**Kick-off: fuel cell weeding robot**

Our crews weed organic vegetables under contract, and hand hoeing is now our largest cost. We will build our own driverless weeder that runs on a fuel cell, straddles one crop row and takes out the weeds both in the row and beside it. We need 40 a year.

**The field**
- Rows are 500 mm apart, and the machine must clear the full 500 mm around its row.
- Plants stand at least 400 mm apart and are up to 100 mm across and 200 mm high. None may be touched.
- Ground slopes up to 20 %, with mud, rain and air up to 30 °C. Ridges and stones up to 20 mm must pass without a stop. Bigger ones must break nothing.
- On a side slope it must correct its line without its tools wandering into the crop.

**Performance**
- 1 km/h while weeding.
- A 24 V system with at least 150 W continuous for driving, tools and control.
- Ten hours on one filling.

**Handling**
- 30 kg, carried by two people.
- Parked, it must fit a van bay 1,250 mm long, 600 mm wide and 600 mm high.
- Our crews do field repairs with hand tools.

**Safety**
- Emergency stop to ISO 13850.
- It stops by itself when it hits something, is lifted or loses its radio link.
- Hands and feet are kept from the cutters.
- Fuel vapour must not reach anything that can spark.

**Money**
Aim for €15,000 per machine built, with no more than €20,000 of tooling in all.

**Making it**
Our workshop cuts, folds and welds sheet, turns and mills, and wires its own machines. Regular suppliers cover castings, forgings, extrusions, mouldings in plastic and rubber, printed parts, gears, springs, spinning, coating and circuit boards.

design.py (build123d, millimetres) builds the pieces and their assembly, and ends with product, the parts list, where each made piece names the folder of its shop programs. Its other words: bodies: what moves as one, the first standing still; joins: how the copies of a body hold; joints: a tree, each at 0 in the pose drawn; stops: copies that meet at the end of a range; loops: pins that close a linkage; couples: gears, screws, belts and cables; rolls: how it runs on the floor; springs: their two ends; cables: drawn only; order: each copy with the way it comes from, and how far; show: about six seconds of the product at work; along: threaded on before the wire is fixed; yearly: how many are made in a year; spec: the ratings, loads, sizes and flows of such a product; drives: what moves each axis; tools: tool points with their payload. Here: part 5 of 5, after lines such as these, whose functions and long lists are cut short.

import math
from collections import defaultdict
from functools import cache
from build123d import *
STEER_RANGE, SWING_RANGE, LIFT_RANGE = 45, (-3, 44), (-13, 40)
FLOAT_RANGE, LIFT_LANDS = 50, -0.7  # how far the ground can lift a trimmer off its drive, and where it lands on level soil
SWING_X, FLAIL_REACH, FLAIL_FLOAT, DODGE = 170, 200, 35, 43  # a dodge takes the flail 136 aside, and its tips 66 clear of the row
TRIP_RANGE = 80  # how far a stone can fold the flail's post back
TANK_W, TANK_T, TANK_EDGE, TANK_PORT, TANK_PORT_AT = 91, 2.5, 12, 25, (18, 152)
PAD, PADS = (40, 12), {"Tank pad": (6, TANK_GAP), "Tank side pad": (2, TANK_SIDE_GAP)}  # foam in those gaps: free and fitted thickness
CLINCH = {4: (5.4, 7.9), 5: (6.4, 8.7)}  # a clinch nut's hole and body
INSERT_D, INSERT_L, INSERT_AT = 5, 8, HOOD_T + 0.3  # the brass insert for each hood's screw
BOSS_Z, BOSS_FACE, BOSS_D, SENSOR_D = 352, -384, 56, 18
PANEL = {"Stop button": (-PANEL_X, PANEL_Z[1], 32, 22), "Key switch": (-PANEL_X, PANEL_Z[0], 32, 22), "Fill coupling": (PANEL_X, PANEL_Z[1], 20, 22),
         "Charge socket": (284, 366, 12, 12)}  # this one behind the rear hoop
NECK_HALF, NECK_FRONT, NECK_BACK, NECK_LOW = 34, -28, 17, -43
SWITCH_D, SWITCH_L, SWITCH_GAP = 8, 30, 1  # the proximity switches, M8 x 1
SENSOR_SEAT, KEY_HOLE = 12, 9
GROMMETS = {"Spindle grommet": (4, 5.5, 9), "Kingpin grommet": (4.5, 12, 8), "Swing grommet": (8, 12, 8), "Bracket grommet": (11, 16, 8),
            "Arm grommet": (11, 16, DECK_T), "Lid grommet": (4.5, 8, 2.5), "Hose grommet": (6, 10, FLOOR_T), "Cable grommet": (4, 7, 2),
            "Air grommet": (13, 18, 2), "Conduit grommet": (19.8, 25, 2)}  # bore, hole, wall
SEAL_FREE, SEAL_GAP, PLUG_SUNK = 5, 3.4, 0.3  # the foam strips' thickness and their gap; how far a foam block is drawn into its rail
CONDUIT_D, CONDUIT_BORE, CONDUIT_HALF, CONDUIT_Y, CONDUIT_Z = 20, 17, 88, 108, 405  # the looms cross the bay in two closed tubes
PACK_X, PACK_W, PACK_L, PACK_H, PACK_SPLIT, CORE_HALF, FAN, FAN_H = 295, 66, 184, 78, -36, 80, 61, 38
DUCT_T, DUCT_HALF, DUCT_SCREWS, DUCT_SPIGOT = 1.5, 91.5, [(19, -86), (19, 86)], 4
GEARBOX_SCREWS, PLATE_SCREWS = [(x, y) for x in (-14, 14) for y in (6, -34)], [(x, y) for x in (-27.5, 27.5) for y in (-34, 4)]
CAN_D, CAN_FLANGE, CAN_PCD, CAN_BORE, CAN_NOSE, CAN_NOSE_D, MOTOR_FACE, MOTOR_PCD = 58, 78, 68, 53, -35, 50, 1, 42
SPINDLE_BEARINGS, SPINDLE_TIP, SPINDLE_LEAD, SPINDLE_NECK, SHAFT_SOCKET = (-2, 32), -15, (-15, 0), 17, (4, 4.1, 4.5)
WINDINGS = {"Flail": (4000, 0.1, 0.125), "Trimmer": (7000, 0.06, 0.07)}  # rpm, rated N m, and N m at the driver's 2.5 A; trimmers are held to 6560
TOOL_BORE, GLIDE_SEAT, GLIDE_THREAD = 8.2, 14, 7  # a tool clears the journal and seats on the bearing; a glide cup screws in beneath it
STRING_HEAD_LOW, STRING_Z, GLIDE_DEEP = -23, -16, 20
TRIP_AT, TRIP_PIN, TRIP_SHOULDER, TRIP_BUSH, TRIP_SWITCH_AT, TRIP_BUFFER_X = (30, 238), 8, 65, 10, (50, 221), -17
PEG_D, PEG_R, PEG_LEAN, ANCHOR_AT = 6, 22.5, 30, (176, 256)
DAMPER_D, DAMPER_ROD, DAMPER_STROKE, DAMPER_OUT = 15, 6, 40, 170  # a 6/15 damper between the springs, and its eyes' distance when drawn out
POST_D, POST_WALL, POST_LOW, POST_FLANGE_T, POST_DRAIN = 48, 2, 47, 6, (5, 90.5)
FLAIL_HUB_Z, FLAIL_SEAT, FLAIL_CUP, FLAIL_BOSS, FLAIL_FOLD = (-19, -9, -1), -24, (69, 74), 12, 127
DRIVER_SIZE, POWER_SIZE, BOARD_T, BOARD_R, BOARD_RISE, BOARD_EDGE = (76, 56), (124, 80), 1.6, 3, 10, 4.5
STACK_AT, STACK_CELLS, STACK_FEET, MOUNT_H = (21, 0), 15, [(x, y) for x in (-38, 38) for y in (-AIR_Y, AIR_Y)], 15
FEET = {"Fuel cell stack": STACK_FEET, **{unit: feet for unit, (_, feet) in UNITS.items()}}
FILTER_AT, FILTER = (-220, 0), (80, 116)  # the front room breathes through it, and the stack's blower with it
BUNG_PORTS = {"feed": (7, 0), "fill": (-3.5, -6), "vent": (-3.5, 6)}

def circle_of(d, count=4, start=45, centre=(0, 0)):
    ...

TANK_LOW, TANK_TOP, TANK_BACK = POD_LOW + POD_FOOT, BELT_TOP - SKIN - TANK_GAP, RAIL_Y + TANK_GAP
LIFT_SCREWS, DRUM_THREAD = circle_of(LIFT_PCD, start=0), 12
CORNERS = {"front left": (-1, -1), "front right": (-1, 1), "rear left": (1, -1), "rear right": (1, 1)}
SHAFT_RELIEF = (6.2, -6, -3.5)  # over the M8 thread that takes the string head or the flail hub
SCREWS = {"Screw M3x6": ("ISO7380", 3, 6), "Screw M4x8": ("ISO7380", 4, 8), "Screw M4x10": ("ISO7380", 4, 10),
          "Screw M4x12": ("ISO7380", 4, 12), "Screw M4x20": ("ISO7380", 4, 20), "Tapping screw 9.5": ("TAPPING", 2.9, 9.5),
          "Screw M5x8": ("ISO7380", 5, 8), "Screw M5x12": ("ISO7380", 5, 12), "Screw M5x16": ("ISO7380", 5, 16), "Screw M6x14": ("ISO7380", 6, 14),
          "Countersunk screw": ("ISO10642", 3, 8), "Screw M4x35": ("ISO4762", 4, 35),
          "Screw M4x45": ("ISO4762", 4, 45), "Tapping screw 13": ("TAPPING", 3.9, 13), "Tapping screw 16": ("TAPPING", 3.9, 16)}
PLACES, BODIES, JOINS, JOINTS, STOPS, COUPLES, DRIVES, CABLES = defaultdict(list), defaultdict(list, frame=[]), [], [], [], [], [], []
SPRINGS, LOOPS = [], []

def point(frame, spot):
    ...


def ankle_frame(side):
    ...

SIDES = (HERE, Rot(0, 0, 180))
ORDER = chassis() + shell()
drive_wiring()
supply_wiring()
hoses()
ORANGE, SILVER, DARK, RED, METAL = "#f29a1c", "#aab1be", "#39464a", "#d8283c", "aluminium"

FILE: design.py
MADE = {  # material and finish: pieces
    ("ASA", ORANGE + " plastic"): ["Front hood", "Rear hood"],
    ("PA12", SILVER + " paint"): ["Front belt", "Rear belt", "Saddle", "Skirt", "Pod", "Ankle"],
    ("PA12", "#7f8896 paint"): ["Front grip", "Rear grip"],
    ("PA12", DARK + " paint"): ["Right horn", "Left horn", "Rear horn", "Right leg cover", "Left leg cover", "Hub cap", "Flail guard",
                                "Flail basket", "Air duct", "Louvre"],
    ("PA12", "#7f8896 plastic"): ["Front partition", "Rear partition"],
    ("PA12", ORANGE + " paint"): ["Right fairing", "Left fairing"],
    ("PA12", RED + " paint"): ["Front ring", "Rear ring"],
    ("HDPE", "white plastic"): ["Tank"],
    ("acetal (POM)", "black plastic"): ["Flail", "Rim", "Motor lid"],
    ("aluminium 5052-H32", "#2c3134 paint"): ["Floor", "Carrier", "Fairing stay", "Flail arm", "Rocker"],
    ("aluminium 5052-H32", METAL): ["Front deck", "Rear deck", "Rail", "Motor plate", "Shoe"],
    ("aluminium 6063-T6", ORANGE + " paint"): ["Trimmer arm"],
    ("aluminium 6061-T6", "#2c3134 paint"): ["Post", "Post flange", "Post guide", "Flail hub"],
    ("aluminium 6061-T6", SILVER + " paint"): ["Bracket", "Drum", "Pivot cap", "Motor cap", "Nose boss"],
    ("aluminium 6061-T6", METAL): ["Arm plug", "Rib", "Swivel housing", "Motor can", "Spindle housing", "Spindle lid", "Kingpin spacer",
                                   "Post sleeve"],
    ("aluminium 7075-T6", METAL): ["Kingpin", "Gear", "Hub", "Lift dog"],
    ("stainless steel 303", "stainless steel"): ["Pinion", "Spindle shaft"],
    ("spring steel", "zinc steel"): ["Trip spring"],
    ("FR4", "green plastic"): ["Driver board", "Power board"]}


def thread(male, d, pitch, z0, z1, spots=((0, 0),)):
    return [{"male": male, "d": d, "pitch": pitch, "from": [x, y, z0], "to": [x, y, z1]} for x, y in spots]


def bought(name, finish, grams, threads=None, **more):
    return {"bought": name, "finish": finish, "grams": grams, **({"threads": threads} if threads else {}), **more}


def unit(piece, name, finish, grams, more=()):
    return {piece: bought(name, finish, grams, thread(False, 4, 0.7, 0, 9, FEET[piece]) + list(more))}


def gearmotor(piece, name, grams, shaft_grams, threads):
    return {piece: bought(name, "dark grey paint", grams, threads), piece + " output": bought(name, "steel", shaft_grams)}


COOLING_PACK = "cooling pack 66 x 184: methanol cooler, water condenser and three sealed brushless fans 24 V 8 W, IP68"
PIECES = {
    **{piece: {"folder": piece.lower().replace(" ", "_"), "material": material, "finish": finish} for (material, finish), pieces in MADE.items()
       for piece in pieces},
    **{piece: {"bought": f"TAPPING {d}x{length}" if kind == "TAPPING" else f"{kind} M{d}x{length}", "finish": "stainless steel"} for piece,
       (kind, d, length) in SCREWS.items()},
    **{f"{use} bearing {part} ring": {"bought": "BEARING " + size} for use, size in (("Kingpin", "6004"), ("Hub", "6002"), ("Spindle", "608"))
       for part in ("inner", "outer")},
    "Set screw": {"bought": "ISO4026 M4x6", "finish": "stainless steel"},
    **{f"Clinch nut M{d}": {"bought": f"CLINCH M{d}"} for d in CLINCH},
    "Insert": {"bought": f"INSERT M4x{INSERT_L}"},
    "Board standoff": {"bought": f"STANDOFF M3x{BOARD_RISE}"},
    "Shoulder screw": bought("shoulder screw ISO 7379 6 x 5, M5", "stainless steel", 5, thread(True, 5, 0.8, 0, -9.5)),
    "Wheel sleeve": bought("flanged compression limiter sleeve 8 x 6.3 x 5.5", "stainless steel", 1.3, material="stainless steel 304"),
    **{piece: bought(f"grommet {bore} x {hole}", "black rubber", round(hole / 12, 1), material="rubber EPDM") for piece,
       (bore, hole, wall) in GROMMETS.items()},
    "Blanking plug": bought(f"blanking plug {SPINDLE_NECK}", "black rubber", 0.8, material="rubber EPDM"),
    "Floor plug": bought(f"blanking grommet {KEY_HOLE}", "black rubber", 0.6, material="rubber EPDM"),
    "Front air filter": bought(f"washable pleated air filter {FILTER[0]} x {FILTER[1]} x 10 with soft rim", "black rubber", 35, material="rubber EPDM"),
    **{piece: bought(f"self-adhesive EPDM foam strip, {SEAL_FREE} thick when free, cut to length", "black rubber", grams, material="foam")
       for piece, grams in (("Flank seal", 0.8), ("Front hood seal", 3.4), ("Rear hood seal", 4.2), ("Intake seal", 2.2))},
    "Rail plug": bought("EPDM foam block, self-adhesive", "black rubber", 1, material="foam"),
    "Conduit": bought(f"rigid PVC cable conduit {CONDUIT_D} x 1.5, cut to {2 * CONDUIT_HALF}", "grey plastic", 21, material="PVC"),
    "Lid seal": {"bought": "ORING 50x1.5", "material": "rubber NBR"},
    "Spring peg": {"bought": f"ISO2338 {PEG_D}x60", "finish": "stainless steel"},
    "Spring anchor": {"bought": f"ISO2338 {PEG_D}x70", "finish": "stainless steel"},
    "Trip screw": bought(f"shoulder screw ISO 7379 {TRIP_PIN} x {TRIP_SHOULDER}, M6", "stainless steel", 33, thread(True, 6, 1, 0, -11)),
    "Trip nut": {"bought": "ISO7040 M6", "finish": "stainless steel"},
    "Trip bush": bought("flanged polymer plain bearing 8 x 10 x 4", "dark grey plastic", 0.3, material="acetal (POM)"),
    "Trip buffer": bought("push-in polyurethane buffer 7 x 6.5, 90 Shore A", "black rubber", 0.4, material="rubber"),
    **{piece: bought(f"sealed hydraulic damper {DAMPER_ROD}/{DAMPER_D}, stroke {DAMPER_STROKE}, {DAMPER_OUT} between eyes of 6.1, 800 N at most, "
                     "damping inward only, 540 N at 50 mm/s, for any position", "steel", grams)
       for piece, grams in (("Trip damper", 48), ("Trip damper rod", 20))},
    "Proximity switch": bought("inductive proximity switch M8 x 1, for all metals, range 2, 24 V 10 mA, IP68", "stainless steel", 12,
                               thread(True, SWITCH_D, 1, 0, -SWITCH_L)),
    "Proximity nut": {"bought": "ISO4035 M8x1", "finish": "stainless steel"},
    "Vapour sensor": bought("flameproof methanol vapour sensor M18 x 1, 24 V 1 W", "stainless steel", 35, thread(True, SENSOR_D, 1, 0, -26)),
    **{piece: bought(f"self-adhesive EPDM foam pad, {free} thick when free", "black rubber", round(0.07 * free, 1), material="foam")
       for piece, (free, _) in PADS.items()},
    "Swing buffer": bought("rubber-jacketed stop pin 16 x 32, M6 female", "black rubber", 22, thread(False, 6, 1, 0, -14)),
    "Lift buffer": bought("polyurethane buffer 5 x 10, 90 Shore A", "black rubber", 0.25, material="rubber"),
    **{"Ball spline " + part: bought("sealed ball spline 16, nut 31 x 50, hollow shaft with buffered end collar", "steel", grams)
       for part, grams in (("nut", 170), ("shaft", 100))},
    "Glide cup": bought("glide cup 76 x 20 on a sealed ball bearing, M8 stud", "black plastic", 28, material="PA6"),
    "Glide cup stud": bought("glide cup 76 x 20 on a sealed ball bearing, M8 stud", "steel", 12, thread(True, 8, 1.25, 0, GLIDE_THREAD)),
    "Key": bought("parallel key DIN 6885 A 4 x 4 x 12", "steel", 1.4),
    "Circlip": bought("circlip DIN 471 15 x 1", "blackened steel", 0.7, material="spring steel", flexible=True),
    "Locknut": bought("bearing nut KM4, M20 x 1", "steel", 19, thread(False, 20, 1, 0, 6)),
    "Kingpin seal": bought("shaft seal 25 x 42 x 7", "black rubber", 10, material="rubber NBR"),
    "Hub seal": bought("shaft seal 20 x 32 x 7", "black rubber", 6, material="rubber NBR"),
    "Bush": bought("flanged polymer plain bearing 30 x 34 x 9", "dark grey plastic", 3, material="acetal (POM)"),
    "Tyre": bought("tyre 3.00-4 with tractor lugs, puncture-proof foam core", "black rubber", 640, material="rubber"),
    "String head": bought("fixed-line string trimmer head 48, M8 through, with 1.6 line", "black plastic", 30,
                          thread(False, 8, 1.25, SHAFT_RELIEF[1], STRING_HEAD_LOW), material="PA6"),
    **{f"{use} motor {part}": bought(f"frameless brushless motor 38 x 12, 24 V 45 W, {rpm} rpm, with Hall sensors", finish, grams)
       for use, (rpm, rated, peak) in WINDINGS.items() for part, finish, grams in (("stator", "copper", 65), ("rotor", "steel", 25))},
    **gearmotor("Wheel gearmotor", "flat brushless motor 24 V 30 W with planetary gear 156:1, Hall sensors and power-off brake", 560, 20,
                thread(False, 4, 0.7, 0, 11, circle_of(MOTOR_PCD))),
    **gearmotor("Steering gearmotor", "DC motor 24 V 15 W with self-locking worm gear 150:1 and absolute output encoder", 290, 15,
                thread(False, 4, 0.7, 0, -8, GEARBOX_SCREWS)),
    **gearmotor("Swing gearmotor", "DC servo motor 24 V 30 W with worm gear 14:1 and absolute output encoder", 320, 15,
                thread(False, 4, 0.7, 0, -8, GEARBOX_SCREWS)),
    **gearmotor("Lift gearmotor", "DC motor 24 V 4 W with planetary gear 32, 1093:1, and absolute output encoder", 230, 12,
                thread(False, 3, 0.5, 0, 6, LIFT_SCREWS)),
    **unit("Fuel cell stack", "direct methanol fuel cell stack 250 W, 65 C, with temperature probe", "dark grey paint", 2850),
    **unit("Battery", "LiFePO4 battery 25.6 V 6 Ah, 30 A peak, with protection, thermistor, enable input and charge lead", "blue plastic", 1350),
    **unit("Mixer", "methanol mixer and gas separator 0.15 l with level and concentration sensors", "white plastic", 110),
    **unit("Circulation pump", "sealed brushless methanol circulation pump 24 V 4 W", "black plastic", 90),
    **unit("Dosing pump", "sealed solenoid dosing pump with three inlets, for two tanks and water, 24 V 2 W", "black plastic", 80),
    "Air blower": bought("brushless cathode air blower 24 V 15 W, 35 l/min at 6 kPa, with filter and flange", "black plastic", 210),
    **unit("Cooler", COOLING_PACK, "aluminium", 620, thread(False, 4, 0.7, PACK_H, PACK_H - 9, DUCT_SCREWS[1:])),
    "Condenser": bought(COOLING_PACK, "aluminium", 130, thread(False, 4, 0.7, PACK_H, PACK_H - 9, DUCT_SCREWS[:1])),
    **unit("Converter", "fuel cell controller with DC/DC charger 24 V 300 W, sensor inputs and two run inputs", "aluminium", 270),
    "Camera": bought("sealed colour camera with flange and LED ring light, 5 V 4 W", "black plastic", 110),
    **unit("Computer", "sealed vision computer 24 V 12 W with CAN, radio, switch inputs, and tilt and shock sensor", "aluminium", 280,
           thread(False, 8, 1.25, 34, 22)),
    "Antenna": bought("RTK satellite receiver with antenna on a stalk, 5 V 1 W", "white plastic", 110, thread(True, 8, 1.25, 0, -10)),
    "Rubber mount": bought("rubber mount 15 x 15, M4 male and female", "black rubber", 7,
                           thread(False, 4, 0.7, 0, 6) + thread(True, 4, 0.7, MOUNT_H, MOUNT_H + 8)),
    "Obstacle sensor": bought("ultrasonic sensor M18 x 1, 24 V", "grey plastic", 30, thread(True, SENSOR_D, 1, 5, -28)),
    "Sensor nut": bought("thin nut M18 x 1", "stainless steel", 7, thread(False, SENSOR_D, 1, 0, 4)),
    **{piece: bought(name, finish, grams, thread(True, PANEL[piece][3], 1, 0, -PANEL[piece][2])) for piece, name, finish, grams in (
        ("Stop button", "latching emergency stop button 22 mm, mushroom 40, short body, 2 NC, 24 V 2 A", "red plastic", 45),
        ("Key switch", "key switch 22 mm, short body, 2 NO, 24 V 2 A", "black plastic", 35),
        ("Charge socket", "sealed M12 power socket, 63 V 12 A, dust cap", "black plastic", 14),
        ("Fill coupling", "dry-break panel coupling M22 for methanol, two angled hose tails, dust cap", "black plastic", 25))},
    "Switch nut": bought("ring nut M22 x 1", "black plastic", 3, thread(False, 22, 1, 0, 5)),
    "Socket nut": bought("ring nut M12 x 1", "black plastic", 1, thread(False, 12, 1, 0, 4)),
    "Tank fitting": bought("tank bung with dip tube, float fill valve, roll-over vent valve and level probe", "black rubber", 40,
                           material="rubber EPDM")}  # EPDM bears methanol
PIECES["Spindle shaft"]["threads"] = thread(True, 8, 1.25, SHAFT_RELIEF[1], SPINDLE_TIP)
PIECES["Flail hub"]["threads"] = thread(False, 8, 1.25, SHAFT_RELIEF[1], FLAIL_SEAT)

ROLL = lambda mm, turns: {"roll": mm, "flail rotor": 360 * turns, "left trimmer": 360 * turns, "right trimmer": 360 * turns}
STEER = lambda angle: {corner + " steering": -way * angle for corner, (way, side) in CORNERS.items()}
LIFT = lambda angle: {"left trimmer lift": angle, "right trimmer lift": angle}

product = {
    "name": "Fuel cell weeding robot",
    "yearly": 40,
    "pieces": PIECES,
    "bodies": dict(BODIES),
    "joins": JOINS,  # machine screws, set screws and bearing nuts also get medium threadlocker
    "joints": JOINTS,
    "stops": STOPS,
    "loops": LOOPS,
    "couples": COUPLES,
    "springs": SPRINGS,
    "drives": DRIVES,
    "tools": [{"on": "Flail hub-1", "at": [SWING_X - FLAIL_REACH, 0, POST_LOW + FLAIL_HUB_Z[0]], "payload_kg": 0.2},  # soil and stems that cling
              *({"on": f"Shoe-{k + 1}", "at": point(ankle_frame(side), (0, 0, NECK_LOW)), "payload_kg": 0.2} for k, side in enumerate((-1, 1)))],
    "rolls": {"along": [-1, 0, 0], "wheels": [[corner + " wheel", f"Tyre-{k + 1}"] for k, corner in enumerate(CORNERS)]},
    # Stack, 27 to 40 V, 9 A: two leads to the converter, which talks CAN to the computer and feeds both pumps, the blower, the fans and the
    #   vapour sensor (24 V, 1.9 A). Of the stack's 250 W, at 92 per cent and less these 46 W, 184 W are left for a mean load of 154 W.
    #   It reads the stack's temperature, the mixer's level and concentration and both tanks' levels; by them it doses and sets the fans.
    #   It runs the fans from the battery for a minute before a start and after a stop, and shuts down at a fifth of the explosive limit.
    # Battery bus, 25.6 V, 6 A mean and 24 A peak: battery (30 A fuse) and converter (15 A fuse) meet on the power board.
    #   It feeds the computer (24 V, 0.8 A, 2 A fuse). One contact of the key switch enables the battery; the other feeds the stop buttons.
    #   The charge socket goes to the battery's own charge lead (29 V, 6 A), so a flat battery is charged with the hoods on.
    # Stop: the power board joins the two buttons in series. One NC contact of each feeds the coil of K1, the other those of K2 and K3, and each
    #   pair feeds one of the converter's two run inputs.
    #   So either contact alone, or the key, cuts the motor bus and shuts the fuel cell down. Ground pins lie between the channels in each plug.
    #   The computer must hold each coil's other end low, and lets go if the radio's heartbeat fails.
    # Lift and contact stop: three proximity switches (24 V, 10 mA) go to the computer, and a cut lead counts as a stop. It drops the relays if
    #   both trimmer arms hang under -9 degrees (the robot is lifted by 35), if the flail's post is pushed back by 10 degrees, if the swing
    #   lags, or if a wheel's current or the shock sensor tells of a collision. No cutter runs while the arms are raised.
    # Motor bus, 25.6 V, 23 A peak (four corners of 3.1 A, the flail 5 A, two trimmers of 2.9 A): behind K1 and K2 in series, 30 A each.
    #   The computer reads the voltage behind each, and won't start if one has welded. K3, on an output of its own, charges the bus through
    #   10 ohms before K2 closes; at a stop it shorts the bus through them, which brakes the cutters in about 2 s. The wheels' brakes fall in.
    #   Seven cables of 0.75 mm2, each with CAN and a 6.3 A fuse, run to the driver boards.
    # Each driver board makes 5 V and 3.3 V (50 mA) for its controller, Hall sensors and encoder, and has a brake output (0.13 A).
    #   Its brushless channel feeds, by the black cable, a spindle (2.5 A) or a wheel motor (1.7 A); a shunt and a comparator hold the limit.
    #   Its brushed channel feeds, by the grey cable, a gearmotor with its absolute encoder. A bridge in the plug sets the limit:
    #   2.4 A for the swing, 1.2 A for the steering and, with no bridge, 0.36 A for a lift.
    # The computer supplies the camera and the satellite receiver (5 V, 1 A) and the obstacle sensor (24 V, 30 mA).
    # Fuel, by the white hoses: filler, tanks, dosing pump, mixer, circulation pump, stack, cooler, mixer. Every joint lies in the fuel bay or
    #   the duct. The tanks breathe, and the bay drains, through the floor.
    # Air, 35 l/min in hoses of 10 bore (0.2 kPa): blower, stack, condenser. The mixer's carbon dioxide joins it there, and both leave in the
    #   fans' stream; the condenser's water goes back to the dosing pump.
    # Cooling air, 40 l/s: the slot in the scoop, the duct, down through the pack, and out to the rear through the louvre. A little comes through
    #   the fuel bay and the tunnel. None passes the gears and boards: the boards spread their heat in their copper, and give it to the room.
    "cables": CABLES,
    "order": ORDER,
    "show": [{"move": LIFT(LIFT_LANDS), "seconds": 0.3},
             {"move": ROLL(200, 3), "seconds": 1, "steady": True},
             {"move": {**ROLL(280, 5), "flail swing": DODGE}, "seconds": 0.4, "steady": True},
             {"move": ROLL(400, 7), "seconds": 0.6, "steady": True},
             {"move": {**ROLL(480, 9), "flail swing": 0}, "seconds": 0.4, "steady": True},
             {"move": ROLL(650, 12), "seconds": 0.8, "steady": True},
             {"move": {"flail trip": TRIP_RANGE, "flail float": FLAIL_FLOAT}, "seconds": 0.5},
             {"move": {"flail trip": 0, "flail float": 0}, "seconds": 0.9},
             {"move": {**LIFT(LIFT_RANGE[1]), "flail swing": DODGE / 2}, "seconds": 1.5},
             {"move": STEER(35), "seconds": 0.8},
             {"move": STEER(-35), "seconds": 1},
             {"move": {**STEER(0), **LIFT(0), "flail swing": 0}, "seconds": 1.5}],
    "spec": {"grams": 30000, "volts": 24, "watts": 150, "size": [1130, 536, 528],
             "flows": [{"of": "methanol", "bar": 0.1, "bore": 3, "in": point(tube, (0, 0, TANK_LOW + 12)), "out": point(tube, (0, 0, TANK_TOP + 16))}
                       for tube in (turn * Pos(*TANK_PORT_AT) * Pos(*BUNG_PORTS["feed"]) for turn in SIDES)]}}  # up the dip tubes
